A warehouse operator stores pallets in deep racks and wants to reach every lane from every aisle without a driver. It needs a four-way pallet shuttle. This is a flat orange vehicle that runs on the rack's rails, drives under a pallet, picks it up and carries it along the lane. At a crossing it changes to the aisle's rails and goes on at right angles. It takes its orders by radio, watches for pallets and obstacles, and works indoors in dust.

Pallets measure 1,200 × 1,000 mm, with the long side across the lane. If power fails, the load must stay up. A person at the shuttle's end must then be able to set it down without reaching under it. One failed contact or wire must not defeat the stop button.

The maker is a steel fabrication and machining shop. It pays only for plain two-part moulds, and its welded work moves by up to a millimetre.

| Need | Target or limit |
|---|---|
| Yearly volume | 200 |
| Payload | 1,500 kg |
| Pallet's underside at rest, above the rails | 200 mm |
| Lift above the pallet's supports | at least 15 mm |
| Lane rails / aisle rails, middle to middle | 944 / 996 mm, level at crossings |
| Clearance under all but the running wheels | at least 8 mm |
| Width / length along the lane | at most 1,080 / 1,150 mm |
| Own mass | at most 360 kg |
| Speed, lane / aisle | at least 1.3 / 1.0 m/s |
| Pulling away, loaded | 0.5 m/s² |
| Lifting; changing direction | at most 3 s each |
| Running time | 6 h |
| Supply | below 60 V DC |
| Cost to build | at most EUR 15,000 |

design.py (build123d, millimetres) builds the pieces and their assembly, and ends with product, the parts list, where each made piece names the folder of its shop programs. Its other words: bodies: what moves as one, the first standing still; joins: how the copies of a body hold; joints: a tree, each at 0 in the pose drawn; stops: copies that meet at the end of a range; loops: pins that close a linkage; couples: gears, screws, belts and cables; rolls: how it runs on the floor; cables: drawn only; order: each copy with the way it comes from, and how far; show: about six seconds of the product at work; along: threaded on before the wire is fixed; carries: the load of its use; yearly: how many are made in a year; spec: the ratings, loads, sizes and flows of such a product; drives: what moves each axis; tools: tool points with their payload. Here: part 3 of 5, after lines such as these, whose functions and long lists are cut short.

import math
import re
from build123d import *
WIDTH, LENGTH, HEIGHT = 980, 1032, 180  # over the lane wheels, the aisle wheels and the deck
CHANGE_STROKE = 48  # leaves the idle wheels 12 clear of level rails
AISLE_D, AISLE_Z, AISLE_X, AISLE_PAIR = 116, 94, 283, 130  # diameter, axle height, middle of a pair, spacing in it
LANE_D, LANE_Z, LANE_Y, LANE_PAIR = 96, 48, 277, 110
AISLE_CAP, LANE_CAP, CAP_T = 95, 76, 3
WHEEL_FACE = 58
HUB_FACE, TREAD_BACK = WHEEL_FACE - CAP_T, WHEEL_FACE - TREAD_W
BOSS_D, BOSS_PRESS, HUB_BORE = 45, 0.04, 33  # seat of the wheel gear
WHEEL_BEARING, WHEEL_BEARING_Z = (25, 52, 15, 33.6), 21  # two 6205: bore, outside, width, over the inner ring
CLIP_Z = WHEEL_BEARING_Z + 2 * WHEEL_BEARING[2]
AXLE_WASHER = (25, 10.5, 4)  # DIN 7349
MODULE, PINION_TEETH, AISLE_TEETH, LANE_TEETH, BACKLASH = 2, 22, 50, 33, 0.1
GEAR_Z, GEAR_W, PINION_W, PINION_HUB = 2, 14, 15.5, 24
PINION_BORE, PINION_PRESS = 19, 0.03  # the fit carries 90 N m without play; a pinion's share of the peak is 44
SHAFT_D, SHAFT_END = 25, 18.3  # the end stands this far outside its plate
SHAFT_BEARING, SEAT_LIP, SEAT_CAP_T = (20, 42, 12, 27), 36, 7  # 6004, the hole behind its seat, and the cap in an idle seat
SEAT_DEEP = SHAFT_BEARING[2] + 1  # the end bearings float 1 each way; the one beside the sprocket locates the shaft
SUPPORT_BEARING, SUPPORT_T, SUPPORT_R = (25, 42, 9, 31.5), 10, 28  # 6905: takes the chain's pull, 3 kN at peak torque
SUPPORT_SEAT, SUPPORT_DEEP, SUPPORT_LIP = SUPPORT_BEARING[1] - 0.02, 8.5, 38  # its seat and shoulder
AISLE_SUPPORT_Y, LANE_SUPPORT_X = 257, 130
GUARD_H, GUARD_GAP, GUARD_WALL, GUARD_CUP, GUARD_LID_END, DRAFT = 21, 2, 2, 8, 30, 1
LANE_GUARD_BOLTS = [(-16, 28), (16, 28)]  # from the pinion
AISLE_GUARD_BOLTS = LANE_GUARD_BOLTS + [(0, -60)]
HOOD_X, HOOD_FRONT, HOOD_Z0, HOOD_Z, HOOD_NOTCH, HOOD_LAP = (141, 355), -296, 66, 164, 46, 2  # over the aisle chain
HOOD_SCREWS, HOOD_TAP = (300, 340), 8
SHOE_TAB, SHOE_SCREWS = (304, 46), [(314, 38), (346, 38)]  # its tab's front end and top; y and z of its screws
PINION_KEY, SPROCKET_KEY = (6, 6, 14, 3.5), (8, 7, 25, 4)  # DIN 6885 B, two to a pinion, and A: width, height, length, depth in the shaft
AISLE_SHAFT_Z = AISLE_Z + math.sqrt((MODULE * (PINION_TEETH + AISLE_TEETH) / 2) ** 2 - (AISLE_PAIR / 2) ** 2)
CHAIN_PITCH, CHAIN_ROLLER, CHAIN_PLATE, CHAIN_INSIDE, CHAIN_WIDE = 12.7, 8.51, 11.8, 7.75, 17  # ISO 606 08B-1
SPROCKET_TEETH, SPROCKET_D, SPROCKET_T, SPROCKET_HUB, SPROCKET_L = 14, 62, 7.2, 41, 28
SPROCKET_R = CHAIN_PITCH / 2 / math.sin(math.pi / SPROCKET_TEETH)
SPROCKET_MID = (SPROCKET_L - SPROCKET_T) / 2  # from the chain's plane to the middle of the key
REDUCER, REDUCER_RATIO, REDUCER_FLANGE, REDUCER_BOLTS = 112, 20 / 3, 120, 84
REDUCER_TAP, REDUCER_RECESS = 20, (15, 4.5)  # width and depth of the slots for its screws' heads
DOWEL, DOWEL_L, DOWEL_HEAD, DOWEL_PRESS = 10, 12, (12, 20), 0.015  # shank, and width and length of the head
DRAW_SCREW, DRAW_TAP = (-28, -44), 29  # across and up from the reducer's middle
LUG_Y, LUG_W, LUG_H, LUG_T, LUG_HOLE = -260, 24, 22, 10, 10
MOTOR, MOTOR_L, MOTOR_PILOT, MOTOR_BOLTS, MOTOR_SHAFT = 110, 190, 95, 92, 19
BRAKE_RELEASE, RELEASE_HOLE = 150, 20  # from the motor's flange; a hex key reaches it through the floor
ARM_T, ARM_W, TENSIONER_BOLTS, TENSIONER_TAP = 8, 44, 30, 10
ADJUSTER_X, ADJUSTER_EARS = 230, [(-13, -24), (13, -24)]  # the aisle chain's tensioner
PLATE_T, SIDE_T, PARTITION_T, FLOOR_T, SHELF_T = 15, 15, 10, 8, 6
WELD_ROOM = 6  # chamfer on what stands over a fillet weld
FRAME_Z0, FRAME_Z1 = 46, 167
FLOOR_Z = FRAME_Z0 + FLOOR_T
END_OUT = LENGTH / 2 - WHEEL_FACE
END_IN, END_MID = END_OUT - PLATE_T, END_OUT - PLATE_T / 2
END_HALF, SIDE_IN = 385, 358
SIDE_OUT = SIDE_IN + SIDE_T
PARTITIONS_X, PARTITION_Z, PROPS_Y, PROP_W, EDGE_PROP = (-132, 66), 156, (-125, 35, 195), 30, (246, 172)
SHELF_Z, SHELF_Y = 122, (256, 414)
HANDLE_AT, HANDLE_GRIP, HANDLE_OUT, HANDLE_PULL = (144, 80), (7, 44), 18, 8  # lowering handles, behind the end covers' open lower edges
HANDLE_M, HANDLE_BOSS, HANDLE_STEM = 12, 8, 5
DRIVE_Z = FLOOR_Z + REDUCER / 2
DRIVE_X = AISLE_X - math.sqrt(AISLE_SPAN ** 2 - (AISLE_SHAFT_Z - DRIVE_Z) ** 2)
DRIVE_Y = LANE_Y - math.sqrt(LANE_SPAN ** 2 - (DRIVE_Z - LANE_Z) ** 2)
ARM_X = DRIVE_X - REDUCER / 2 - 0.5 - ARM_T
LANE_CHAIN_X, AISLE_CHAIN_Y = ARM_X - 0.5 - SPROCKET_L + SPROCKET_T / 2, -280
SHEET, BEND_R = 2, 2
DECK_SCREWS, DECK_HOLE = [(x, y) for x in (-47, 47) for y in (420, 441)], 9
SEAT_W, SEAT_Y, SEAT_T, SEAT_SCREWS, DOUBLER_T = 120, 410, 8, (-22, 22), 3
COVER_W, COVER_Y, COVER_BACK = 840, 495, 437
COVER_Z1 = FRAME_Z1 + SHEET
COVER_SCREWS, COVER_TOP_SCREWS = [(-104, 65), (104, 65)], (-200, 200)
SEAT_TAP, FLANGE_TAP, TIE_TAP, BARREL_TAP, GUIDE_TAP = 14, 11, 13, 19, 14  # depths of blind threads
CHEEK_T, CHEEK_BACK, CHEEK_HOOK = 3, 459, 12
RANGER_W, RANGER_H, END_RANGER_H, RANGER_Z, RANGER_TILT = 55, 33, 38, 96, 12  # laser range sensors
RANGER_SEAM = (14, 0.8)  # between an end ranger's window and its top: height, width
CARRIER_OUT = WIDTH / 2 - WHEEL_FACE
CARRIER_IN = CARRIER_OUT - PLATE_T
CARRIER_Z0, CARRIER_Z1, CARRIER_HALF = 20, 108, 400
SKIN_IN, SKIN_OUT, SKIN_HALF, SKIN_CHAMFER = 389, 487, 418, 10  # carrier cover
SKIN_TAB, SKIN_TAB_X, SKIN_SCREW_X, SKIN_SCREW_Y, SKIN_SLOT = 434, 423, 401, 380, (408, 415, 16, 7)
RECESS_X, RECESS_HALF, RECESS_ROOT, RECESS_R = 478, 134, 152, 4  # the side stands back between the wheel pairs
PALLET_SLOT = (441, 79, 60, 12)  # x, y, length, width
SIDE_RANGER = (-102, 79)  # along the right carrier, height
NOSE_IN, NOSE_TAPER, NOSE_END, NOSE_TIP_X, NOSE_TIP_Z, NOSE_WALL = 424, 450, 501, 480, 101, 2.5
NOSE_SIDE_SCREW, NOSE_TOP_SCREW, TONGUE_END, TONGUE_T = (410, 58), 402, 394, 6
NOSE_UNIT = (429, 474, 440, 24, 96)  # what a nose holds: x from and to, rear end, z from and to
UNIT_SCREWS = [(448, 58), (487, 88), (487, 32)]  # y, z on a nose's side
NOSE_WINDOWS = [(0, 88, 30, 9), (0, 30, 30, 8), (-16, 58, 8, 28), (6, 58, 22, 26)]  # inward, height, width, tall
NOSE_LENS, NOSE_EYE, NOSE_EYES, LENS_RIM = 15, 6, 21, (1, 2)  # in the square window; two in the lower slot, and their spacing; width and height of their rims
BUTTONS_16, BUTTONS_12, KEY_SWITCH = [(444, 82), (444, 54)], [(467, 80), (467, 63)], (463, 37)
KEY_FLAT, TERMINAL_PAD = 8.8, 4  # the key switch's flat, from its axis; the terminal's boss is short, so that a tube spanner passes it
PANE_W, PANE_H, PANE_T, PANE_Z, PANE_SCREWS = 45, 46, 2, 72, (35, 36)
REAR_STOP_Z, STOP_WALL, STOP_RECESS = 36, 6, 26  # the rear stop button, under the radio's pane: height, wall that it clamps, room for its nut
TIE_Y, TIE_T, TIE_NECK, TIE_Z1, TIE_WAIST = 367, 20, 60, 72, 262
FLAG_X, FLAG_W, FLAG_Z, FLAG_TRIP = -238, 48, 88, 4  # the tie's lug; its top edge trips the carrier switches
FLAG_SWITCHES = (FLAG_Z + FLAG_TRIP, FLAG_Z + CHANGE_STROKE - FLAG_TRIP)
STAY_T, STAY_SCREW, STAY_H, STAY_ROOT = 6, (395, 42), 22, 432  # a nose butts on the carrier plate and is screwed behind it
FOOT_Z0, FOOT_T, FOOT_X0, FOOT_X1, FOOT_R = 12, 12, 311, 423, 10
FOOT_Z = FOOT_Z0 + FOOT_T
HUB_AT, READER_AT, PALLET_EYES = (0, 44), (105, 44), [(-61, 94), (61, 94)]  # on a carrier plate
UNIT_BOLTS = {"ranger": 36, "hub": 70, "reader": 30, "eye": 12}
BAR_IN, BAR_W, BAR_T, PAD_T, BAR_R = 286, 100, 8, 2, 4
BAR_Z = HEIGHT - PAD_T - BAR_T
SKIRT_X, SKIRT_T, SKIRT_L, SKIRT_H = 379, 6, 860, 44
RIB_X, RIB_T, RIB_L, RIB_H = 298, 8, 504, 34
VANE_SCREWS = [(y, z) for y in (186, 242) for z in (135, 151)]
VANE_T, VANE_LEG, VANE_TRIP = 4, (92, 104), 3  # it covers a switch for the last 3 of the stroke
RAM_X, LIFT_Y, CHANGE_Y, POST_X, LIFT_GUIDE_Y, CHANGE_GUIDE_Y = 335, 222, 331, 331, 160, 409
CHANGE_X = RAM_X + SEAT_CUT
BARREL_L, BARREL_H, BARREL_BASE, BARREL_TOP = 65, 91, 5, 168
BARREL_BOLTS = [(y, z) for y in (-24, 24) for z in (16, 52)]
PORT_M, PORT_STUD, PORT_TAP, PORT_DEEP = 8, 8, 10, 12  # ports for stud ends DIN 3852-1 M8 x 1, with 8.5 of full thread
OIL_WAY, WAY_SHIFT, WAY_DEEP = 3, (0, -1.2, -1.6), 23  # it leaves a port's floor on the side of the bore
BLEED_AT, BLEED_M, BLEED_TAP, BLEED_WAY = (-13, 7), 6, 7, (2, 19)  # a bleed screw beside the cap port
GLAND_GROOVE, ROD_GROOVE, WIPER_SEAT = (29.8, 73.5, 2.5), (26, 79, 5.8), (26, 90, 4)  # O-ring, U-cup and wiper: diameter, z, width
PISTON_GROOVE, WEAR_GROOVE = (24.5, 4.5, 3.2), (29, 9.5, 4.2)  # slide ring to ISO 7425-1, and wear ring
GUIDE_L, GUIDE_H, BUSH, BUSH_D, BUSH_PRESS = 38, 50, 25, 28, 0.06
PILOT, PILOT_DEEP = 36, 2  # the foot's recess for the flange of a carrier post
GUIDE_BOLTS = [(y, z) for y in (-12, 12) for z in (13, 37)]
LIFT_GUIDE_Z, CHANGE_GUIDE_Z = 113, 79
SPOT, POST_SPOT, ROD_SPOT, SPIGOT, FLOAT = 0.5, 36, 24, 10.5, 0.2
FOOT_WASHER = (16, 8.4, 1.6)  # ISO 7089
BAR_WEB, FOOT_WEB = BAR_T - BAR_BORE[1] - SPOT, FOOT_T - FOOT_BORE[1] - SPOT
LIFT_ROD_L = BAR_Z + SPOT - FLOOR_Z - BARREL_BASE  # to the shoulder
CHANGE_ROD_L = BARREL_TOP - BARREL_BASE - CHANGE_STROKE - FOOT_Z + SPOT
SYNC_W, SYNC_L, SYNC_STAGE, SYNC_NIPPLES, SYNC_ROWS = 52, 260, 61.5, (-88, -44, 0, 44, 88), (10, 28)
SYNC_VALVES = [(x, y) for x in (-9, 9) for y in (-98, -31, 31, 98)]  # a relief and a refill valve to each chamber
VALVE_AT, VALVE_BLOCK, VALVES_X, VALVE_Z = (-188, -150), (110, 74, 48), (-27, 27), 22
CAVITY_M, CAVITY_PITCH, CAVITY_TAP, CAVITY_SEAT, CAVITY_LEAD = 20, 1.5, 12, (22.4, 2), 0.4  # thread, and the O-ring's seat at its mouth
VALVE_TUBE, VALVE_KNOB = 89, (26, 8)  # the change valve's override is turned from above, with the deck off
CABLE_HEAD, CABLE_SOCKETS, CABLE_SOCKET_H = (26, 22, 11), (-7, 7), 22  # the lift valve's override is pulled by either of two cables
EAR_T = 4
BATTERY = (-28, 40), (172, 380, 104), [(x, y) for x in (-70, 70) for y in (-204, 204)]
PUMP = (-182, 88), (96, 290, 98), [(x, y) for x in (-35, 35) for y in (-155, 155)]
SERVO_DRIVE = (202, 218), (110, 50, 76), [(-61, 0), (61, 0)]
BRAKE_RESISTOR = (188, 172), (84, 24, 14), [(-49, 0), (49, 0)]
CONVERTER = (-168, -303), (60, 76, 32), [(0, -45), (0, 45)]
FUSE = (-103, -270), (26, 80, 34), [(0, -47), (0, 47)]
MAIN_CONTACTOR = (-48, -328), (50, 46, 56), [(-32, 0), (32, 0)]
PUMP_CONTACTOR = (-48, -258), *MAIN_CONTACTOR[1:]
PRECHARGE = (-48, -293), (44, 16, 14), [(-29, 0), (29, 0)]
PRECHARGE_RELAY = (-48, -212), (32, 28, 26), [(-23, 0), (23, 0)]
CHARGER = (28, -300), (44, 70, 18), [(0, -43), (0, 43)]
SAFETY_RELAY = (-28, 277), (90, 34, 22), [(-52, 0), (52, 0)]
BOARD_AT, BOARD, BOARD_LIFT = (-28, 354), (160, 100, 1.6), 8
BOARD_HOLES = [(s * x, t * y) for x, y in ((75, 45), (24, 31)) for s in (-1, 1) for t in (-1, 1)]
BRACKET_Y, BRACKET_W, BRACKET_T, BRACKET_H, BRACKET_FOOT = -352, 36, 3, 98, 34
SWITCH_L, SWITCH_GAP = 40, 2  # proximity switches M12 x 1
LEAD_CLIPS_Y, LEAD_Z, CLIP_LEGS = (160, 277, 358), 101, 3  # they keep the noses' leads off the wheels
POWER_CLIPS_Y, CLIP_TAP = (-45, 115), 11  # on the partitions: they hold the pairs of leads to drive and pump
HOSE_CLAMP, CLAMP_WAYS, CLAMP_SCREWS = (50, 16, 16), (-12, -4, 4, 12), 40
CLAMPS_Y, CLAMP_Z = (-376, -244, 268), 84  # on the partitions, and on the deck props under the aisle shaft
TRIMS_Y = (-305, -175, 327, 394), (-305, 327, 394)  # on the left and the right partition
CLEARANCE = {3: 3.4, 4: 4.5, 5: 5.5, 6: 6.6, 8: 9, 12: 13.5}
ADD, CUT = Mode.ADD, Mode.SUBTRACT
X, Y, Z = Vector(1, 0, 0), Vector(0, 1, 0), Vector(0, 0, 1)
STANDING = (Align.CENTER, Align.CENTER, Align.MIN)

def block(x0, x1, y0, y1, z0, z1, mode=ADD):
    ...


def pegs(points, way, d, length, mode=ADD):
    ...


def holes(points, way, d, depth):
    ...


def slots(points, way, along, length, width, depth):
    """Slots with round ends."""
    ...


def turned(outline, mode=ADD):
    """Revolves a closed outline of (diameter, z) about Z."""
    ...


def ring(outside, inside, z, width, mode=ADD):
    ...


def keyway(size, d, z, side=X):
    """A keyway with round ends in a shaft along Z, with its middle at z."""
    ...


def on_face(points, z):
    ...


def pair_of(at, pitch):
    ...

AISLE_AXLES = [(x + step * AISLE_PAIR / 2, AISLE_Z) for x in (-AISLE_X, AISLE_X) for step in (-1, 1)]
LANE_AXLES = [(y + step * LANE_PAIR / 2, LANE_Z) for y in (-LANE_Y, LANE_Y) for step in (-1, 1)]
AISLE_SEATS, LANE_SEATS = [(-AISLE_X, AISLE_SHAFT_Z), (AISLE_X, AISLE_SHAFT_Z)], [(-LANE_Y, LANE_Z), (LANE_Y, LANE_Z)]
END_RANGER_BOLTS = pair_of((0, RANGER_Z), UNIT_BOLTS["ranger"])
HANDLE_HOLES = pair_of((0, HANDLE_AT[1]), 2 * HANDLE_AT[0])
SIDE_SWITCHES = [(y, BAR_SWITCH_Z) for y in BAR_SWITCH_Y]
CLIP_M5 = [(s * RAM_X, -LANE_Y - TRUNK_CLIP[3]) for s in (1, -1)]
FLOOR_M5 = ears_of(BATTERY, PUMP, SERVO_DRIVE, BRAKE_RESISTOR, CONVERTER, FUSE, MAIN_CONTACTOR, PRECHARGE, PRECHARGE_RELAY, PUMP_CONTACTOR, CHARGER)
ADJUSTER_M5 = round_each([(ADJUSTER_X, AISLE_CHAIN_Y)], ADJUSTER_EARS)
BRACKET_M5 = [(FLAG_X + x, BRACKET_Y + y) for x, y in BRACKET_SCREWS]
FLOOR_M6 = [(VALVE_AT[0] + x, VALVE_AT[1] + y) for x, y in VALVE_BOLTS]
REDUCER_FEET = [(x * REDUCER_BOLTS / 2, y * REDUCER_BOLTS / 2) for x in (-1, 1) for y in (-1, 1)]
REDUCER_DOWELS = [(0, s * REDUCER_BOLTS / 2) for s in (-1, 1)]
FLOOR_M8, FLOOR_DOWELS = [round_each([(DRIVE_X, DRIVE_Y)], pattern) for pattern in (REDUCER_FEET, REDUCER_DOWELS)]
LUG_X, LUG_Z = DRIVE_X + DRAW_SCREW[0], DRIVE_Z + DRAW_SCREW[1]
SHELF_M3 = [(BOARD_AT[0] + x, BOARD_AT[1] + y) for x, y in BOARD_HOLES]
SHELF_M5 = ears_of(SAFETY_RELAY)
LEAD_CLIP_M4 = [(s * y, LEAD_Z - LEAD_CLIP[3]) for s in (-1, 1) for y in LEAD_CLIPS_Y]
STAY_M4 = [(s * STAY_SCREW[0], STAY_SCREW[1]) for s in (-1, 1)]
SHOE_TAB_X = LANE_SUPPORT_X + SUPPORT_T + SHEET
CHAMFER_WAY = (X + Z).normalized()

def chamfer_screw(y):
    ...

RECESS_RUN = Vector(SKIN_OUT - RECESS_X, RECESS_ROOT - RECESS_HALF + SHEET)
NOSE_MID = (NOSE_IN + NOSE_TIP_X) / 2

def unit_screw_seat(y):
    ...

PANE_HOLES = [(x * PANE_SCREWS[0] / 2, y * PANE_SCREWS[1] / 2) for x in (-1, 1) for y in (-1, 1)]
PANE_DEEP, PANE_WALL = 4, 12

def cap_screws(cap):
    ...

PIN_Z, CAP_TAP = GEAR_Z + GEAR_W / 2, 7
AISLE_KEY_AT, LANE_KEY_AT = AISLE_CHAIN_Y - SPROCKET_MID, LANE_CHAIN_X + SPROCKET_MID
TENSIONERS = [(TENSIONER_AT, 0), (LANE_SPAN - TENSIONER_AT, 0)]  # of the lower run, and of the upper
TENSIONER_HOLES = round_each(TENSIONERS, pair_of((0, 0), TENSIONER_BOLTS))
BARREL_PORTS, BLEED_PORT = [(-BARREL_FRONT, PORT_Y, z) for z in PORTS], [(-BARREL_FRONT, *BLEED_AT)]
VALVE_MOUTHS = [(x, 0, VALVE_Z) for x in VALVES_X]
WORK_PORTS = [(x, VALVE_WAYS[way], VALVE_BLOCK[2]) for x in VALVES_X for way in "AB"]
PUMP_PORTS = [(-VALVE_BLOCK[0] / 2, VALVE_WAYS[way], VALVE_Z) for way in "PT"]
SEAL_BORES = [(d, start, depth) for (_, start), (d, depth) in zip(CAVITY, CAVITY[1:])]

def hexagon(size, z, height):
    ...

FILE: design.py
def make_adjuster():
    """Its screw drives a wedge that lifts the shoe against the aisle chain's lower run. It stands on z = 0, in the chain's plane."""
    slope = math.atan2(AISLE_SHAFT_Z - DRIVE_Z, AISLE_X - DRIVE_X)
    shoe = DRIVE_Z + (ADJUSTER_X - DRIVE_X) * math.tan(slope) - (SPROCKET_R + CHAIN_ROLLER / 2 + 4) / math.cos(slope) - FLOOR_Z
    with BuildPart() as adjuster:
        block(-20, 20, -31, 10, 0, EAR_T)
        block(-20, 20, -10, 10, 0, 18)
        block(-12, 12, -3.5, 3.5, 0, shoe)
        with BuildSketch(Plane.XZ):
            with Locations((0, shoe)):
                SlotOverall(34, 8, rotation=math.degrees(slope))
        extrude(amount=3.5, both=True)
        pegs([(0, -10, 8)], -Y, 7, 6)
        holes(on_face(ADJUSTER_EARS, 0), Z, CLEARANCE[5], EAR_T)
    return adjuster.part


# Travel drive. The reducer's origin is where its shafts cross; the motor's is its flange.

MOTOR_HOLES = [(x * MOTOR_BOLTS / 2, y * MOTOR_BOLTS / 2) for x in (-1, 1) for y in (-1, 1)]
LANE_OUTPUT_KEY, AISLE_OUTPUT_KEY = DRIVE_X - LANE_KEY_AT, DRIVE_Y - AISLE_CHAIN_Y - SPROCKET_MID
COLLAR = (40, 30, 14)  # a shaft's bearing in the reducer: diameter, from the crossing, width
DRAW_HOLE = [(DRAW_SCREW[0], -REDUCER / 2, DRAW_SCREW[1])]


def make_reducer_case():
    half = REDUCER / 2
    with BuildPart() as case:
        Box(REDUCER, REDUCER, REDUCER)
        chamfer(case.edges().filter_by(Axis.Z), 5)
        pegs([(0, -half, 0)], -Y, 64, 24)
        pegs([(0, half, 0)], Y, 100, REDUCER_FLANGE - half)
        block(-MOTOR / 2, MOTOR / 2, REDUCER_FLANGE - 16, REDUCER_FLANGE, -MOTOR / 2, MOTOR / 2)
        holes([(0, REDUCER_FLANGE, 0)], -Y, MOTOR_PILOT + 0.04, 4)
        holes([(0, REDUCER_FLANGE, 0)], -Y, 32.1, REDUCER_FLANGE - 14)
        holes([(0, 14, 0)], -Y, SHAFT_D + 0.1, 2 * half)
        holes([(0, 0, 0)], -X, SHAFT_D + 0.1, half)
        for way in (-X, -Y, Y):
            holes([way * (COLLAR[1] - 0.1)], way, COLLAR[0] + 0.1, COLLAR[2] + 0.2)
        holes(on_face(REDUCER_FEET, -half), Z, 8, REDUCER_TAP)
        holes(on_face(REDUCER_DOWELS, -half), Z, DOWEL, DOWEL_L + 2)
        holes(DRAW_HOLE, Y, 8, DRAW_TAP)
        holes([(x, REDUCER_FLANGE, z) for x, z in MOTOR_HOLES], -Y, 8, 16)
    return case.part


def reducer_output(start, key):
    with BuildPart() as shaft:
        pegs([(0, 0, start)], Z, SHAFT_D, key + SPROCKET_L / 2 + 1 - start)
        pegs([(0, 0, COLLAR[1])], Z, COLLAR[0], COLLAR[2])
        keyway(SPROCKET_KEY, SHAFT_D, key)
    return shaft.part


def make_lane_output():
    return reducer_output(13.5, LANE_OUTPUT_KEY)


def make_aisle_output():
    return reducer_output(-26, AISLE_OUTPUT_KEY)


def make_reducer_input():
    with BuildPart() as sleeve:
        pegs([(0, 0, 14.5)], Z, 32, REDUCER_FLANGE - 19.5)
        pegs([(0, 0, COLLAR[1])], Z, COLLAR[0], COLLAR[2])
        holes([(0, 0, 14.5)], Z, SHAFT_D + 0.2, 11.6)  # the aisle output runs in it
        holes([(0, 0, REDUCER_FLANGE)], -Z, MOTOR_SHAFT, 40)
        block(0, 12.3, -3, 3, REDUCER_FLANGE - 40, REDUCER_FLANGE, CUT)
    return sleeve.part


MOTOR_PLUGS, MOTOR_PLUG_H = {name: (14 * k, 20) for k, name in enumerate(("U", "V", "W", "brake", "encoder"), -1)}, 8


def make_motor_stator():
    with BuildPart() as motor:
        block(-MOTOR / 2, MOTOR / 2, -MOTOR / 2, MOTOR / 2, 0, MOTOR_L)
        for x, y in MOTOR_HOLES:  # room for the screws and their driver
            block(0.8 * x, 2 * x, 0.8 * y, 2 * y, 12, MOTOR_L, CUT)
        with BuildSketch(Plane.XY.offset(MOTOR_L - 62)):  # seam of the brake and encoder cover
            Rectangle(2 * MOTOR, 2 * MOTOR)
            Rectangle(MOTOR - 3, MOTOR - 3, mode=CUT)
        extrude(amount=3, mode=CUT)
        pegs([(0, 0, 0)], -Z, MOTOR_PILOT, 3)
        pegs(on_face(MOTOR_PLUGS.values(), MOTOR_L), Z, 12, MOTOR_PLUG_H)
        for d, depth in ((14, 2), (6, 8)):  # the brake's release screw
            holes([(0, MOTOR / 2, BRAKE_RELEASE)], -Y, d, depth)
        holes([(0, 0, -3)], Z, MOTOR_SHAFT + 0.1, MOTOR_L - 20)
        holes([(0, 0, 24.9)], Z, 57, 90.2)
        holes(on_face(MOTOR_HOLES, 0), Z, CLEARANCE[8], 12)
    return motor.part


def make_motor_rotor():
    with BuildPart() as rotor:
        pegs([(0, 0, -40)], Z, MOTOR_SHAFT, MOTOR_L + 15)
        pegs([(0, 0, 25)], Z, 56, 90)
        block(0, 12, -3, 3, -36, -8)  # its key
    return rotor.part


# Hydraulic units and fittings

FITTING_L, BANJO_Z, BANJO_L, NIPPLE_L = 20, 4.5, 18, 14


def make_hose_fitting(body=6, way=OIL_WAY):
    with BuildPart() as fitting:
        pegs([(0, 0, -PORT_STUD)], Z, PORT_M, FITTING_L + PORT_STUD)
        hexagon(12, 0, body)
        holes([(0, 0, -PORT_STUD)], Z, way, PORT_STUD)
        holes([(0, 0, 0)], Z, OIL_WAY, FITTING_L)
    return fitting.part


def make_bleed_screw():
    with BuildPart() as screw:
        turned([(0, -BLEED_TAP - 3), (4.4, -BLEED_TAP - 1.8), (4.4, 1.5 - BLEED_TAP), (BLEED_M, 1.5 - BLEED_TAP), (BLEED_M, 2), (4, 2), (4, 8), (5, 9), (4, 11), (0, 11)])
        hexagon(7, 2, 4)
        holes([(0, 0, 11)], -Z, BLEED_WAY[0], 11 + BLEED_TAP)
    return screw.part


def make_banjo(way=OIL_WAY):
    with BuildPart() as banjo:
        pegs([(0, 0, 0)], -Z, PORT_M, PORT_STUD)
        pegs([(0, 0, 0)], Z, 13, 9)
        hexagon(12, 9, 3)
        pegs([(0, 0, BANJO_Z)], X, 8, BANJO_L)
        holes([(0, 0, -PORT_STUD)], Z, OIL_WAY + 0.5, PORT_STUD + 7)
        holes([(0, 0, BANJO_Z)], X, way, BANJO_L)
    return banjo.part


def make_synchroniser():
    """Four chambers on one rod. The lower row of nipples has their outlets, the upper row is the return rail; the middle ones are the feeds."""
    half = SYNC_W / 2
    with BuildPart() as unit:
        for k in range(-2, 3):
            block(-half, half, k * SYNC_STAGE - 7, k * SYNC_STAGE + 7, 0, SYNC_W)
        chamfer(unit.edges().filter_by(Axis.Y).group_by(Axis.Z)[0].group_by(Axis.X)[-1], WELD_ROOM)
        pegs([(0, -SYNC_L / 2, half)], Y, SYNC_W - 6, SYNC_L)
        block(-half, 10 - half, -SYNC_L / 2, SYNC_L / 2, 3, SYNC_W - 14)
        pegs([(-half, y, z) for y in SYNC_NIPPLES for z in SYNC_ROWS], -X, 9, NIPPLE_L)
        pegs(on_face(SYNC_VALVES, half), Z, 14, half + 8)
        holes([(half, s * SYNC_STAGE, half) for s in (-1, 1)], -X, 6, GUIDE_TAP)
    return unit.part


VALVE_PLUG, HEAD_Z = (0, 30, 48), VALVE_TUBE + CABLE_HEAD[2] / 2


def cartridge():
    for d, depth in (CAVITY_SEAT, (CAVITY_M, CAVITY_TAP - 2), (11, SEAL_BORES[-1][1] + 6)):  # O-ring, thread, sleeve
        pegs([(0, 0, 0)], -Z, d, depth)
    for d, start, _ in SEAL_BORES:  # lands, each with an O-ring between back-up rings
        ring(d - 0.1, 10, -start - 6, 6)
        ring(d, 10, -start - 5, 3.5)
    hexagon(24, 0, 8)
    pegs([(0, 0, 0)], Z, 20, VALVE_TUBE)
    pegs([(0, 0, 9), (0, 0, 49)], Z, 38, 38)  # its two coils
    block(-11, 11, 14, VALVE_PLUG[1], VALVE_PLUG[2] - 14, VALVE_PLUG[2] + 14)


def make_valve():
    with BuildPart() as valve:
        cartridge()
        pegs([(0, 0, VALVE_TUBE)], Z, *VALVE_KNOB)
    return valve.part


def make_lift_valve():
    width, height, length = CABLE_HEAD
    with BuildPart() as valve:
        cartridge()
        block(-width / 2, width / 2, -height / 2, height / 2, VALVE_TUBE, VALVE_TUBE + length)
        pegs([(x, 0, HEAD_Z) for x in CABLE_SOCKETS], Y, 8, CABLE_SOCKET_H)
    return valve.part


def make_handle_body():
    """Screwed into an end plate, whose outer face is z = 0. The cable's sheath ends in it."""
    with BuildPart() as body:
        pegs([(0, 0, -PLATE_T)], Z, HANDLE_M, PLATE_T + HANDLE_BOSS)
        with Locations((0, 0, 3 - PLATE_T)):
            Box(HANDLE_STEM + 0.2, HANDLE_STEM + 0.2, PLATE_T + HANDLE_BOSS, align=STANDING, mode=CUT)
    return body.part


def make_lowering_handle():
    """An upright T on a square stem. The load sinks only while it is pulled."""
    d, length = HANDLE_GRIP
    with BuildPart() as handle:
        block(-HANDLE_STEM / 2, HANDLE_STEM / 2, -HANDLE_STEM / 2, HANDLE_STEM / 2, 3 - PLATE_T, HANDLE_OUT + d / 2)
        pegs([(0, -length / 2, HANDLE_OUT + d / 2)], Y, d, length)
        fillet([face.edge() for face in handle.faces().filter_by(Axis.Y) if len(face.edges()) == 1], 2)
    return handle.part


def eared_base(unit):
    """A base that reaches past the unit's screw holes."""
    _, (width, length, _), ears = unit
    x, y = [max(size / 2, max(abs(ear[k]) for ear in ears) + 7) for k, size in enumerate((width, length))]
    block(-x, x, -y, y, 0, EAR_T)
    holes(on_face(ears, 0), Z, CLEARANCE[5], EAR_T)


def housing(unit, radius):
    with BuildSketch(mode=Mode.PRIVATE) as plan:
        RectangleRounded(*unit[1][:2], radius)
    extrude(plan.sketch, amount=unit[1][2])


STUD_H, PUMP_TOP = 6, 82
PUMP_STUDS, PUMP_NIPPLES = {"plus": (0, 85), "minus": (0, 125)}, {"P": (-12, 72), "T": (-12, 44)}


def make_pump_station():
    width, length, height = PUMP[1]
    with BuildPart() as pump:
        eared_base(PUMP)
        block(-width / 2, width / 2, -length / 2, -35, 0, height)  # tank
        fillet(pump.edges().filter_by(Axis.Y).group_by(Axis.Z)[-1], 12)
        block(4 - width / 2, width / 2 - 4, -35, 10, 0, height - 8)  # pump and relief valve
        pegs([(0, 10, PUMP_TOP - 40)], Y, 80, length / 2 - 10)  # motor
        pegs([(0, -90, height)], Z, 22, 6)  # filler and breather
        pegs(on_face(PUMP_STUDS.values(), PUMP_TOP - 2), Z, 12, STUD_H + 2)
        pegs([(4 - width / 2, y, z) for y, z in PUMP_NIPPLES.values()], -X, 9, NIPPLE_L)
    return pump.part


# Electrical units

BATTERY_STUDS = {"plus": (-75, 84), "converter": (-44, 84), "pump": (-14, 84), "drive": (14, 84), "charge plus": (48, 84), "charge minus": (72, 84)}  # plus, three of minus, and the charging pair
BATTERY_CAN = (60, 88)
DRIVE_STUDS = {"plus": (-44, -12), "resistor": (-28, -12), "stop": (44, -12), "minus": (-44, 12), "can": (44, 12),
               **{name: (x - 12, 12) for name, (x, _) in MOTOR_PLUGS.items()}}
RESISTOR_STUDS, PRECHARGE_STUDS = {"lead": (-36, 0)}, {"in": (14, 0), "out": (0, 0)}
PRECHARGE_RELAY_STUDS = {"in": (-9, -7), "out": (9, -7), "coil": (-9, 7)}
CONVERTER_STUDS = {"plus": (16, -24), "minus": (16, 24), "out": (-16, 0)}
FUSE_STUDS = {"in": (0, 28), "precharge": (0, 14), "converter": (0, 0), "out": (0, -28)}
CONTACTOR_STUDS = {"in": (-14, -8), "out": (14, -10), "tap": (14, 10), "coil": (-12, 14), "bridge": (0, -14), "mirror": (0, 2)}
CHARGER_STUDS = {"plus": (0, 18), "minus": (0, -18)}
RELAY_STUDS = {"contactor": (-30, 11), "board": (0, 11), "drive": (30, 11)}


def boxed_unit(unit, studs, radius=3):
    with BuildPart() as box:
        eared_base(unit)
        housing(unit, radius)
        pegs(on_face(studs.values(), unit[1][2]), Z, 11, STUD_H)
    return box.part


def make_battery():
    width, length, height = BATTERY[1]
    with BuildPart() as battery:
        eared_base(BATTERY)
        housing(BATTERY, 3)
        for y in (-120, 120):  # grips
            block(-50, 50, y - 14, y + 14, height - 18, height, CUT)
        pegs([(x, -length / 2, z) for x, z in BATTERY_STUDS.values()], -Y, 14, STUD_H)
        pegs([(BATTERY_CAN[0], length / 2, BATTERY_CAN[1])], Y, 12, STUD_H)
    return battery.part


def make_servo_drive():
    width, length, height = SERVO_DRIVE[1]
    with BuildPart() as drive:
        add(boxed_unit(SERVO_DRIVE, DRIVE_STUDS))
        with Locations((0, length / 2, height / 2 + EAR_T)), GridLocations(8, 0, 12, 1):  # cooling fins
            Box(4, 12, height - 2 * EAR_T, mode=CUT)
    return drive.part


def make_brake_resistor():
    return boxed_unit(BRAKE_RESISTOR, RESISTOR_STUDS, 1)


def make_precharge_resistor():
    return boxed_unit(PRECHARGE, PRECHARGE_STUDS, 1)


def make_precharge_relay():
    return boxed_unit(PRECHARGE_RELAY, PRECHARGE_RELAY_STUDS, 1)


def make_converter():
    return boxed_unit(CONVERTER, CONVERTER_STUDS)


def make_fuse_holder():
    return boxed_unit(FUSE, FUSE_STUDS, 8)


def make_contactor():
    return boxed_unit(MAIN_CONTACTOR, CONTACTOR_STUDS, 10)


def make_safety_relay():
    return boxed_unit(SAFETY_RELAY, RELAY_STUDS, 1)


def make_charging_block():
    with BuildPart() as base:
        add(boxed_unit(CHARGER, CHARGER_STUDS))
        with BuildSketch():
            RectangleRounded(*CHARGER[1][:2], 3)
        extrude(amount=2 - FLOOR_T)
        for s in (-1, 1):  # its copper pads
            block(-17, 17, s * 6, s * 30, -FLOOR_T, 0)
    return base.part


def make_proximity_switch():
    """Its sensing face is z = 0; the lead leaves the other end."""
    with BuildPart() as switch:
        pegs([(0, 0, 0)], -Z, 12, SWITCH_L)
    return switch.part


def plate_unit(width, height, depth, bolts):
    """A box that is screwed from behind its plate: x along the plate, y up, z outward."""
    block(-width / 2, width / 2, -height / 2, height / 2, 0, depth)
    holes(on_face(pair_of((0, 0), bolts), 0), Z, 4, 7)


def make_end_ranger():
    depth = COVER_Y - END_OUT
    with BuildPart() as ranger:
        plate_unit(RANGER_W, END_RANGER_H, depth + 6, UNIT_BOLTS["ranger"])
        face = Plane((0, 0, depth)).rotated((-RANGER_TILT, 0, 0))  # it looks up at the pallets ahead
        split(bisect_by=face, keep=Keep.BOTTOM)
        holes([face.from_local_coords((x, 0)) for x in (-5, 5)], -face.z_dir, 6, 1.5)
        slots([face.from_local_coords((0, RANGER_SEAM[0]))], -face.z_dir, X, 2 * RANGER_W, RANGER_SEAM[1], RANGER_SEAM[1])
    return ranger.part


def make_side_ranger():
    depth = RECESS_X - CARRIER_OUT
    with BuildPart() as ranger:
        plate_unit(RANGER_W, RANGER_H, depth, UNIT_BOLTS["ranger"])
        holes([(x, 0, depth) for x in (-5, 5)], -Z, 6, 1.5)
    return ranger.part


EYE, HUB_BOX, READER = (22, 20, 16), (88, 34, 34), (46, 40, 36)
HUB_SOCKETS = [(x, z) for x in (-26, 0, 26) for z in (8, 26)]


def make_pallet_eye():
    with BuildPart() as eye:
        plate_unit(*EYE, UNIT_BOLTS["eye"])
        holes([(x, EYE[1] / 2, PALLET_SLOT[0] - CARRIER_OUT) for x in (-5, 5)], -Y, 7, 1)
    return eye.part


def make_sensor_hub():
    with BuildPart() as hub:
        plate_unit(*HUB_BOX, UNIT_BOLTS["hub"])
        pegs([(x, HUB_BOX[1] / 2, z) for x, z in HUB_SOCKETS], Y, 10, STUD_H)
    return hub.part


def make_code_reader():
    with BuildPart() as reader:
        plate_unit(*READER, UNIT_BOLTS["reader"])
        holes([(0, -READER[1] / 2, READER[2] / 2)], Y, 24, 3)
    return reader.part


def nose_unit(end, front, screws, pad=0):
    x0, x1, back, z0, z1 = NOSE_UNIT
    block(x0, x1, end * back, end * front, z0, z1)
    if pad:
        pegs([(x1, end * y, z) for y, z in screws], X, 10, pad)
    holes([(x1 + pad, end * y, z) for y, z in screws], -X, 3, 8 + pad)

def lenses(points, way, d):
    """Domed lenses in raised rims."""
    width, height = LENS_RIM
    pegs(points, way, d, height)
    holes(points, way, d - 2 * width, height)
    with Locations(*[Plane(Vector(point) - way * 0.95 * d, z_dir=way) for point in points]):
        Sphere(d, arc_size1=70, align=None)


def make_nose_sensor(end):
    front = NOSE_END - NOSE_WALL - 0.5
    with BuildPart() as sensor:
        nose_unit(end, front, UNIT_SCREWS)
        for spots, d in (([NOSE_WINDOWS[-1][:2]], NOSE_LENS), (pair_of(NOSE_WINDOWS[1], NOSE_EYES), NOSE_EYE)):
            lenses([(NOSE_MID - inward, end * front, z) for inward, z in spots], end * Y, d)
    return sensor.part


BUTTON_DEPTH, TERMINAL_FRONT, RADIO_FRONT = 30, 455, 460


def make_button_terminal():
    with BuildPart() as terminal:
        nose_unit(-1, TERMINAL_FRONT, UNIT_SCREWS[:1], TERMINAL_PAD)
    return terminal.part


def make_radio():
    with BuildPart() as radio:
        nose_unit(1, RADIO_FRONT, UNIT_SCREWS[:1])
    return radio.part


def make_button_body(barrel, flat=None):
    """Its head seats on the panel at z = 0."""
    with BuildPart() as body:
        turned([(0, -BUTTON_DEPTH), (barrel - 2, -BUTTON_DEPTH), (barrel - 2, -15), (barrel, -15), (barrel, 0), (barrel + 2.5, 0),
                (barrel + 2.5, 1.2), (barrel + 1, 2), (barrel - 3.3, 2), (barrel - 3.3, -3), (0, -3)])
        if flat:
            block(-barrel, barrel, flat, barrel, -BUTTON_DEPTH, 0, CUT)
    return body.part


def make_button_cap(barrel, key_slot=False):
    with BuildPart() as cap:
        pegs([(0, 0, -0.5)], Z, barrel - 3.5, 2.8)
        if key_slot:
            block(-1, 1, -4.5, 4.5, 0.3, 2.3, CUT)
    return cap.part


# Places

def frame(at, out=Z, toward=None):
    """A place whose z points out and whose x points toward."""
    return Location(Plane(at, z_dir=out) if toward is None else Plane(at, x_dir=toward, z_dir=out))


def axis_of(place, way=Z):
    return (place * Pos(way)).position - place.position


def both(*places):
    """The places given, then the same with the shuttle turned round."""
    return [turn * place for turn in (Location(), Rot(0, 0, 180)) for place in places]


def each(places, *steps):
    return [place * step for place in places for step in steps]


def sideways(x, y=0, z=0):
    return frame((x, y, z), X, Y)


def endways(y, x=0, z=0):
    return frame((x, -y, z), -Y, X)


def standing(unit, z=FLOOR_Z):
    return Pos(*unit[0], z)


INWARD = Rot(180, 0, 0)
LANE_RUN = Vector(0, LANE_Y - DRIVE_Y, LANE_Z - DRIVE_Z).normalized()
AISLE_RUN = Vector(AISLE_X - DRIVE_X, 0, AISLE_SHAFT_Z - DRIVE_Z).normalized()
LANE_KEYS, AISLE_KEYS = LANE_RUN.cross(X), AISLE_RUN.cross(Y)  # the way the shafts' keys point
DRIVE = Vector(DRIVE_X, DRIVE_Y, DRIVE_Z)
LANE_CHAIN = frame((LANE_CHAIN_X, DRIVE_Y, DRIVE_Z), X, LANE_RUN)
AISLE_CHAIN = frame((DRIVE_X, AISLE_CHAIN_Y, DRIVE_Z), Y, AISLE_RUN)
ARM = LANE_CHAIN * Pos(0, 0, ARM_X - LANE_CHAIN_X)
MOTOR_AT = frame(DRIVE + Y * REDUCER_FLANGE, Y, X)
SPROCKETS = [frame((AISLE_X, AISLE_CHAIN_Y, AISLE_SHAFT_Z), -Y, AISLE_KEYS), frame((LANE_CHAIN_X, LANE_Y, LANE_Z), X, LANE_KEYS),
             frame(AISLE_CHAIN.position, Y, -AISLE_KEYS), frame(LANE_CHAIN.position, X, -LANE_KEYS)]
PINIONS = [frame((AISLE_X, s * END_OUT, AISLE_SHAFT_Z), s * Y, AISLE_KEYS) for s in (-1, 1)] + [frame((s * CARRIER_OUT, LANE_Y, LANE_Z), s * X, LANE_KEYS) for s in (-1, 1)]


def meshed(at, pinion, teeth):
    """A wheel at that point, turned so that its gear's teeth lie in the pinion's gaps."""
    spot = (pinion.inverse() * Pos(at)).position
    way = math.degrees(math.atan2(spot.Y, spot.X))
    return pinion * Pos(spot) * Rot(0, 0, way + 180 + (180 + way * PINION_TEETH) / teeth)


# Four wheels to a face: front, rear, left, right. The last two on each face are driven.
AISLE_WHEELS = [meshed((x, s * END_OUT, z), pinion, AISLE_TEETH) for s, pinion in zip((-1, 1), PINIONS[:2]) for x, z in AISLE_AXLES]
LANE_WHEELS = [meshed((s * CARRIER_OUT, y, z), pinion, LANE_TEETH) for s, pinion in zip((-1, 1), PINIONS[2:]) for y, z in LANE_AXLES]
WHEELS = AISLE_WHEELS + LANE_WHEELS
DRIVEN = [k for k in range(len(WHEELS)) if k % 4 > 1]

# Corners: right front, right rear, left rear, left front; those of the bars first.
BARRELS = both(*[Pos(RAM_X, s * LIFT_Y, FLOOR_Z) for s in (-1, 1)]) + both(*[Pos(CHANGE_X, s * CHANGE_Y, BARREL_TOP) * INWARD for s in (-1, 1)])
RODS = each(BARRELS[:4], Pos(0, 0, BARREL_BASE)) + each(BARRELS[4:], Pos(0, 0, BARREL_BASE + CHANGE_STROKE))
GUIDES = both(*[Pos(POST_X, s * LIFT_GUIDE_Y, LIFT_GUIDE_Z) for s in (-1, 1)]) + both(*[Pos(POST_X, s * CHANGE_GUIDE_Y, CHANGE_GUIDE_Z + GUIDE_H) * INWARD for s in (-1, 1)])
POSTS = both(*[Pos(POST_X, s * LIFT_GUIDE_Y, BAR_Z + SPOT) * INWARD for s in (-1, 1)])
CARRIER_POSTS = both(*[Pos(POST_X, s * CHANGE_GUIDE_Y, FOOT_Z - PILOT_DEEP) for s in (-1, 1)])
UNDER_RODS = each(RODS[4:], Pos(0, 0, CHANGE_ROD_L + FOOT_WEB + FLOAT))
CAP_PORT, ROD_PORT, BLEEDER = [frame(port, -X, -Z) for port in BARREL_PORTS + BLEED_PORT]
VALVE_PLACE = Pos(*VALVE_AT, FLOOR_Z)
VALVES = [VALVE_PLACE * frame(mouth, -Y, X) for mouth in VALVE_MOUTHS]
SYNCS = both(Pos(SIDE_IN - SYNC_W / 2, 0, FLOOR_Z))  # the right one serves the bars and the left one the carriers, so that no hose meets the aisle chain
BOARD_PLACE = Pos(*BOARD_AT, SHELF_Z + SHELF_T + BOARD_LIFT)
RIGHT, LEFT = both(Location())
HANDLES = [endways(END_OUT, *HANDLE_HOLES[0]), LEFT * endways(END_OUT, *HANDLE_HOLES[1])]
SWITCHES = both(*[sideways(SIDE_OUT, *at) for at in SIDE_SWITCHES])
SWITCHES += [endways(TIE_Y - SWITCH_GAP, FLAG_X, z) for z in FLAG_SWITCHES]
SUPPORTS = [endways(AISLE_SUPPORT_Y), sideways(LANE_SUPPORT_X)]
SUPPORT_RINGS = [place * Pos(*seats[1], SUPPORT_T - SUPPORT_DEEP) for place, seats in zip(SUPPORTS, (AISLE_SEATS, LANE_SEATS))]
AISLE_GUARDS = [LEFT * endways(END_OUT, *AISLE_SEATS[0]), endways(END_OUT, *AISLE_SEATS[1])]
LANE_GUARDS = [LEFT * sideways(CARRIER_OUT, *LANE_SEATS[0]), sideways(CARRIER_OUT, *LANE_SEATS[1])]
LEAD_CLIPS = both(*[sideways(CARRIER_OUT, *at) for at in LEAD_CLIP_M4])
RIDGES = [x + PARTITION_T / 2 for x in PARTITIONS_X]
PROPS = both(*[sideways(EDGE_PROP[0], s * EDGE_PROP[1]) for s in (-1, 1)])
CLAMPS = [frame((x, y, PARTITION_Z), Z, Y) for x in RIDGES for y in CLAMPS_Y] + each(PROPS, frame((0, CLAMP_Z, PARTITION_T), Z, Y))
POWER_CLIPS = [frame((x, y, z), Z, way) for x, z, way in zip(RIDGES, (PARTITION_Z, PARTITION_Z + SHEET), (Y, -Y)) for y in POWER_CLIPS_Y]
SWITCH_PANEL = TIE_Y - SWITCH_GAP + BRACKET_Y
BUTTONS = [endways(NOSE_END, x, z) for x, z in (*BUTTONS_16, *BUTTONS_12, KEY_SWITCH)]
REAR_STOP = frame((NOSE_MID, NOSE_END, REAR_STOP_Z), Y, -X)
PANE = frame((NOSE_MID, NOSE_END - PANE_DEEP, PANE_Z), Y, -X)
RECESS_CHEEKS = [frame((RECESS_X, s * (RECESS_HALF - SHEET), 0), run.cross(Z), run) * Pos(0, 0, -s * SHEET / 2) for s in (-1, 1) for run in [Vector(RECESS_RUN.X, s * RECESS_RUN.Y).normalized()]]
unit_screws = lambda end, screws: [sideways(unit_screw_seat(y), end * y, z) for y, z in screws]

PLACES = {
    "End plate": both(endways(END_IN)),
    "Side plate": both(sideways(SIDE_IN)),
    "Partition": [sideways(x) for x in PARTITIONS_X],
    "Floor": [Pos(0, 0, FRAME_Z0)],
    "Shelf": [Pos(0, 0, SHELF_Z)],
    "Draw lug": [endways(-LUG_Y, LUG_X)], "Draw screw": [endways(LUG_T - LUG_Y, LUG_X, LUG_Z)],
    "Aisle support": SUPPORTS[:1], "Lane support": SUPPORTS[1:],
    "Support bearing inner": SUPPORT_RINGS, "Support bearing outer": SUPPORT_RINGS,
    "Deck prop": PROPS,
    "Edge trim": [Pos(x, y, PARTITION_Z) for x, along in zip(RIDGES, TRIMS_Y) for y in along],
    "Hose clamp": CLAMPS, "Clamp screw": each(CLAMPS, *[Pos(x, y, HOSE_CLAMP[2]) for x, y in pair_of((0, 0), CLAMP_SCREWS)]),
    "Power clip": POWER_CLIPS, "Power clip screw": each(POWER_CLIPS, Pos(0, 0, CLIP_LEGS)),
    "Deck": [Pos(0, 0, HEIGHT)],
    "Deck doubler": both(Pos(0, 0, FRAME_Z1 + SEAT_T)),
    "Deck seat": both(Pos(0, 0, FRAME_Z1)),
    "Seat screw": both(*[Pos(x, END_MID, FRAME_Z1 + SEAT_T) for x in SEAT_SCREWS]),
    "Deck screw": both(*[Pos(x, y, HEIGHT - SHEET) for x, y in DECK_SCREWS]),
    "End cover": both(Location()),
    "End cheek": both(*[sideways(s * (COVER_W - CHEEK_T) / 2) for s in (-1, 1)]),
    "Cover standoff": both(*[frame((x, END_OUT, z), Y) for x, z in COVER_SCREWS]),
    "Face screw": both(*[frame((x, COVER_Y, z), Y) for x, z in COVER_SCREWS]),
    "Flange screw": both(*[Pos(x, END_MID, COVER_Z1) for x in COVER_TOP_SCREWS]),
    "Foot": both(Pos(0, 0, FOOT_Z0))[::-1],
    "Tie": both(endways(TIE_Y)),
    "Carrier plate": both(sideways(CARRIER_IN)),
    "Carrier cover": both(Location()),
    "Recess cheek": both(*RECESS_CHEEKS),
    "Carrier screw": both(*[Pos(SKIN_SCREW_X, s * SKIN_SCREW_Y, CARRIER_Z1) for s in (-1, 1)]),
    "Button nose": [RIGHT], "Radio nose": [RIGHT], "Rear sensor nose": [LEFT], "Front sensor nose": [LEFT],
    "Nose screw": both(*[place for s in (-1, 1) for place in (sideways(SKIN_OUT, s * NOSE_SIDE_SCREW[0], NOSE_SIDE_SCREW[1]), frame(chamfer_screw(s * NOSE_TOP_SCREW), CHAMFER_WAY))]),
    "Stay screw": both(*[sideways(CARRIER_IN - STAY_T, *at) * INWARD for at in STAY_M4]),
    "Button terminal": [RIGHT], "Radio": [RIGHT], "Rear nose sensor": [LEFT], "Front nose sensor": [LEFT],
    "Long nose screw": both(*unit_screws(-1, UNIT_SCREWS[:1]), *unit_screws(1, UNIT_SCREWS[:1])),
    "Short nose screw": each([LEFT], *unit_screws(-1, UNIT_SCREWS[1:]), *unit_screws(1, UNIT_SCREWS[1:])),
    "Radio pane": [PANE],
    "Pane screw": [PANE * Pos(x, y, PANE_T) for x, y in PANE_HOLES],
    "Start button body": BUTTONS[:1], "Start button": BUTTONS[:1], "Stop button body": [BUTTONS[1], REAR_STOP], "Stop button": [BUTTONS[1], REAR_STOP],
    "Mode button body": BUTTONS[2:4], "Mode button": BUTTONS[2:4], "Key switch body": BUTTONS[4:], "Key switch barrel": BUTTONS[4:],
    "Button nut": each(BUTTONS[:2], Pos(0, 0, -NOSE_WALL) * INWARD) + [REAR_STOP * Pos(0, 0, -STOP_WALL) * INWARD],
    "Mode button nut": each(BUTTONS[2:4], Pos(0, 0, -NOSE_WALL) * INWARD),
    "Key switch nut": each(BUTTONS[4:], Pos(0, 0, -NOSE_WALL) * INWARD),
    "Bar plate": both(Pos(0, 0, BAR_Z)),
    "Bar pad": both(frame((BAR_IN + BAR_W / 2, 0, BAR_Z + BAR_T), Z, Y)),
    "Bar skirt": both(sideways(SKIRT_X)),
    "Bar rib": both(sideways(RIB_X)),
    "Vane": both(sideways(SKIRT_X - VANE_T)),
    "Vane screw": both(*[sideways(SKIRT_X + SKIRT_T, y, z) for y, z in VANE_SCREWS]),
    "Aisle hub": AISLE_WHEELS, "Lane hub": LANE_WHEELS, "Aisle tread": AISLE_WHEELS, "Lane tread": LANE_WHEELS,
    "Aisle cap": each(AISLE_WHEELS, Pos(0, 0, HUB_FACE)), "Lane cap": each(LANE_WHEELS, Pos(0, 0, HUB_FACE)),
    "Wheel cap screw": [place for wheels, cap in ((AISLE_WHEELS, AISLE_CAP), (LANE_WHEELS, LANE_CAP)) for place in each(wheels, *[Pos(x, y, WHEEL_FACE) for x, y in cap_screws(cap)])],
    "Axle": WHEELS,
    "Axle washer": each(WHEELS, Pos(0, 0, -PLATE_T) * INWARD),
    "Axle screw": each(WHEELS, Pos(0, 0, -PLATE_T - AXLE_WASHER[2]) * INWARD),
    "Wheel bearing inner": each(WHEELS, Pos(0, 0, WHEEL_BEARING_Z), Pos(0, 0, WHEEL_BEARING_Z + WHEEL_BEARING[2])),
    "Wheel bearing outer": each(WHEELS, Pos(0, 0, WHEEL_BEARING_Z), Pos(0, 0, WHEEL_BEARING_Z + WHEEL_BEARING[2])),
    "Hub circlip": each(WHEELS, Pos(0, 0, CLIP_Z)),
    "Axle circlip": each(WHEELS, Pos(0, 0, CLIP_Z)),
    "Aisle gear": [WHEELS[k] * Pos(0, 0, GEAR_Z) for k in DRIVEN[:4]],
    "Lane gear": [WHEELS[k] * Pos(0, 0, GEAR_Z) for k in DRIVEN[4:]],
    "Drive pin": [WHEELS[k] * frame((HUB_BORE / 2 + 0.1, 0, PIN_Z), X) for k in DRIVEN],
    "Aisle shaft": [frame((AISLE_X, 0, AISLE_SHAFT_Z), Y, AISLE_KEYS)],
    "Lane shaft": [frame((0, LANE_Y, LANE_Z), X, LANE_KEYS)],
    "Pinion": PINIONS,
    "Pinion key": each(PINIONS, *[frame(side * (PINION_BORE / 2 - PINION_KEY[3]) + Z * (PINION_W - PINION_KEY[2] / 2 - 0.3), side, Z) for side in (X, -X)]),
    "Pinion circlip": each(PINIONS, Pos(0, 0, PINION_W)),
    "Shaft bearing inner": each(PINIONS, Pos(0, 0, -SHAFT_BEARING[2])),
    "Shaft bearing outer": each(PINIONS, Pos(0, 0, -SHAFT_BEARING[2])),
    "Seat cap": each([LEFT * pinion for pinion in PINIONS], Pos(0, 0, -SEAT_DEEP)),
    "Aisle guard": AISLE_GUARDS, "Lane guard": LANE_GUARDS,
    "Aisle guard screw": each(AISLE_GUARDS, *[Pos(x, y, GUARD_WALL) for x, y in AISLE_GUARD_BOLTS]),
    "Lane guard screw": each(LANE_GUARDS, *[Pos(x, y, GUARD_WALL) for x, y in LANE_GUARD_BOLTS]),
    "Chain hood": [Location()],
    "Hood screw": [Pos(x, -AISLE_SUPPORT_Y - SUPPORT_T / 2, HOOD_Z + SHEET) for x in HOOD_SCREWS],
    "Chain lid": [Pos(0, 0, PARTITION_Z)],
    "Chain shoe": [Location()], "Shoe screw": [sideways(SHOE_TAB_X, *at) for at in SHOE_SCREWS],
    "Sprocket": SPROCKETS,
    "Sprocket key": each(SPROCKETS, frame((SHAFT_D / 2 - SPROCKET_KEY[3], 0, SPROCKET_MID), X, Z)),
    "Set screw": each(SPROCKETS, frame((0, SPROCKET_HUB / 2, SPROCKET_L / 2), Y)),
    "Aisle chain": [AISLE_CHAIN], "Lane chain": [LANE_CHAIN], "Chain arm": [ARM],
    "Tensioner": [LANE_CHAIN * Pos(*at) * Rot(0, 0, turn) for at, turn in zip(TENSIONERS, (180, 0))],
    "Tensioner screw": [ARM * Pos(x, y, ARM_T) for x, y in TENSIONER_HOLES],
    "Chain adjuster": [Pos(ADJUSTER_X, AISLE_CHAIN_Y, FLOOR_Z)], "Adjuster screw": [Pos(x, y, FLOOR_Z + EAR_T) for x, y in ADJUSTER_M5],
    "Reducer case": [Pos(DRIVE)], "Reducer input": [frame(DRIVE, Y, X)],
    "Aisle output": [frame(DRIVE, -Y, -AISLE_KEYS)], "Lane output": [frame(DRIVE, -X, -LANE_KEYS)],
    "Reducer dowel": [Pos(x, y, FLOOR_Z) for x, y in FLOOR_DOWELS], "Reducer screw": [Pos(x, y, FRAME_Z0 + REDUCER_RECESS[1]) * INWARD for x, y in FLOOR_M8],
    "Motor stator": [MOTOR_AT], "Motor rotor": [MOTOR_AT],
    "Motor screw": [MOTOR_AT * Pos(x, y, 12) for x, y in MOTOR_HOLES],
    "Barrel": BARRELS, "Gland": BARRELS, "Lift rod": RODS[:4], "Change rod": RODS[4:],
    "Piston seal": each(RODS, Pos(0, 0, PISTON_GROOVE[1] + 0.2)), "Wear ring": each(RODS, Pos(0, 0, WEAR_GROOVE[1] + 0.1)),
    "Gland seal": each(BARRELS, Pos(0, 0, GLAND_GROOVE[1] + GLAND_GROOVE[2] / 2)),
    "Rod seal": each(BARRELS, Pos(0, 0, ROD_GROOVE[1] + ROD_GROOVE[2])), "Wiper": each(BARRELS, Pos(0, 0, WIPER_SEAT[1])),
    "Bleed screw": each(BARRELS, BLEEDER),
    "Barrel screw": [barrel * frame((SIDE_OUT - abs(barrel.position.X), y, z), X) for barrel in BARRELS for y, z in BARREL_BOLTS],
    "Rod screw": each(RODS[:4], Pos(0, 0, LIFT_ROD_L + BAR_WEB + FLOAT)) + each(UNDER_RODS, Pos(0, 0, FOOT_WASHER[2])),
    "Foot washer": UNDER_RODS,
    "Guide block": GUIDES,
    "Guide bush": each(GUIDES, Pos(0, 0, GUIDE_H / 2)) + GUIDES[:4],
    "Guide screw": each(GUIDES, *[frame((SIDE_OUT - POST_X, y, z), X) for y, z in GUIDE_BOLTS]),
    "Post": POSTS,
    "Post screw": each(POSTS, INWARD * Pos(0, 0, BAR_WEB)),
    "Carrier post": CARRIER_POSTS,
    "Carrier post screw": each(CARRIER_POSTS, INWARD * Pos(0, 0, FOOT_T - PILOT_DEEP)),
    "Throttle banjo": [BARRELS[0] * frame(BARREL_PORTS[0], -X, Y)], "Throttle fitting": each(BARRELS[1:], CAP_PORT),
    "Hose fitting": each(BARRELS[4:], ROD_PORT) + [VALVE_PLACE * Pos(port) for port in WORK_PORTS[1::2]],
    "Lowering valve": [VALVE_PLACE * Pos(port) for port in WORK_PORTS[::2]],
    "Banjo": each(BARRELS[:4], ROD_PORT) + [VALVE_PLACE * frame(port, -X, Z) for port in PUMP_PORTS],
    "Synchroniser": SYNCS,
    "Synchroniser screw": each(SYNCS, *[frame((SYNC_W / 2 + SIDE_T, s * SYNC_STAGE, SYNC_W / 2), X) for s in (-1, 1)]),
    "Valve block": [VALVE_PLACE],
    "Valve": VALVES[:1], "Lift valve": VALVES[1:],
    "Lowering handle body": HANDLES, "Lowering handle": HANDLES, "Handle nut": HANDLES,
    "Valve block screw": [Pos(x, y, FLOOR_Z + VALVE_BLOCK[2]) for x, y in FLOOR_M6],
    "Pump station": [standing(PUMP)], "Battery": [standing(BATTERY)], "Servo drive": [standing(SERVO_DRIVE)],
    "Brake resistor": [standing(BRAKE_RESISTOR)], "Precharge resistor": [standing(PRECHARGE)], "Precharge relay": [standing(PRECHARGE_RELAY)],
    "Converter": [standing(CONVERTER)], "Fuse holder": [standing(FUSE)], "Contactor": [standing(MAIN_CONTACTOR), standing(PUMP_CONTACTOR)],
    "Charging block": [standing(CHARGER)], "Safety relay": [standing(SAFETY_RELAY, SHELF_Z + SHELF_T)],
    "Unit screw": [Pos(x, y, FLOOR_Z + EAR_T) for x, y in FLOOR_M5] + [Pos(x, y, SHELF_Z + SHELF_T + EAR_T) for x, y in SHELF_M5],
    "Control board": [BOARD_PLACE],
    "Board standoff": [Pos(x, y, SHELF_Z + SHELF_T) for x, y in SHELF_M3],
    "Board screw": [BOARD_PLACE * Pos(x, y, BOARD[2]) for x, y in BOARD_HOLES],
    "Switch bracket": [Pos(FLAG_X, BRACKET_Y, FLOOR_Z)],
    "Bracket screw": [Pos(x, y, FLOOR_Z + BRACKET_T) for x, y in BRACKET_M5],
    "Proximity switch": SWITCHES,
    "Switch nut": each(SWITCHES[:4], Pos(0, 0, -SIDE_T) * INWARD) + each(SWITCHES[4:], Pos(0, 0, -SWITCH_PANEL - BRACKET_T) * INWARD, Pos(0, 0, -SWITCH_PANEL)),
    "End ranger": both(endways(END_OUT, 0, RANGER_Z)),
    "End ranger screw": both(*[endways(END_IN, x, z) * INWARD for x, z in END_RANGER_BOLTS]),
    "Side ranger": both(sideways(CARRIER_OUT, *SIDE_RANGER)),
    "Pallet eye": both(*[sideways(CARRIER_OUT, *at) for at in PALLET_EYES]),
    "Sensor hub": both(sideways(CARRIER_OUT, *HUB_AT)),
    "Code reader": [sideways(CARRIER_OUT, *READER_AT)],
    "Grommet": both(endways(END_IN, 0, RANGER_Z)) + both(sideways(CARRIER_IN, *HUB_AT)),
    "Trunk clip": [Pos(x, y, FLOOR_Z) for x, y in CLIP_M5], "Trunk clip screw": [Pos(x, y, FLOOR_Z + CLIP_LEGS) for x, y in CLIP_M5],
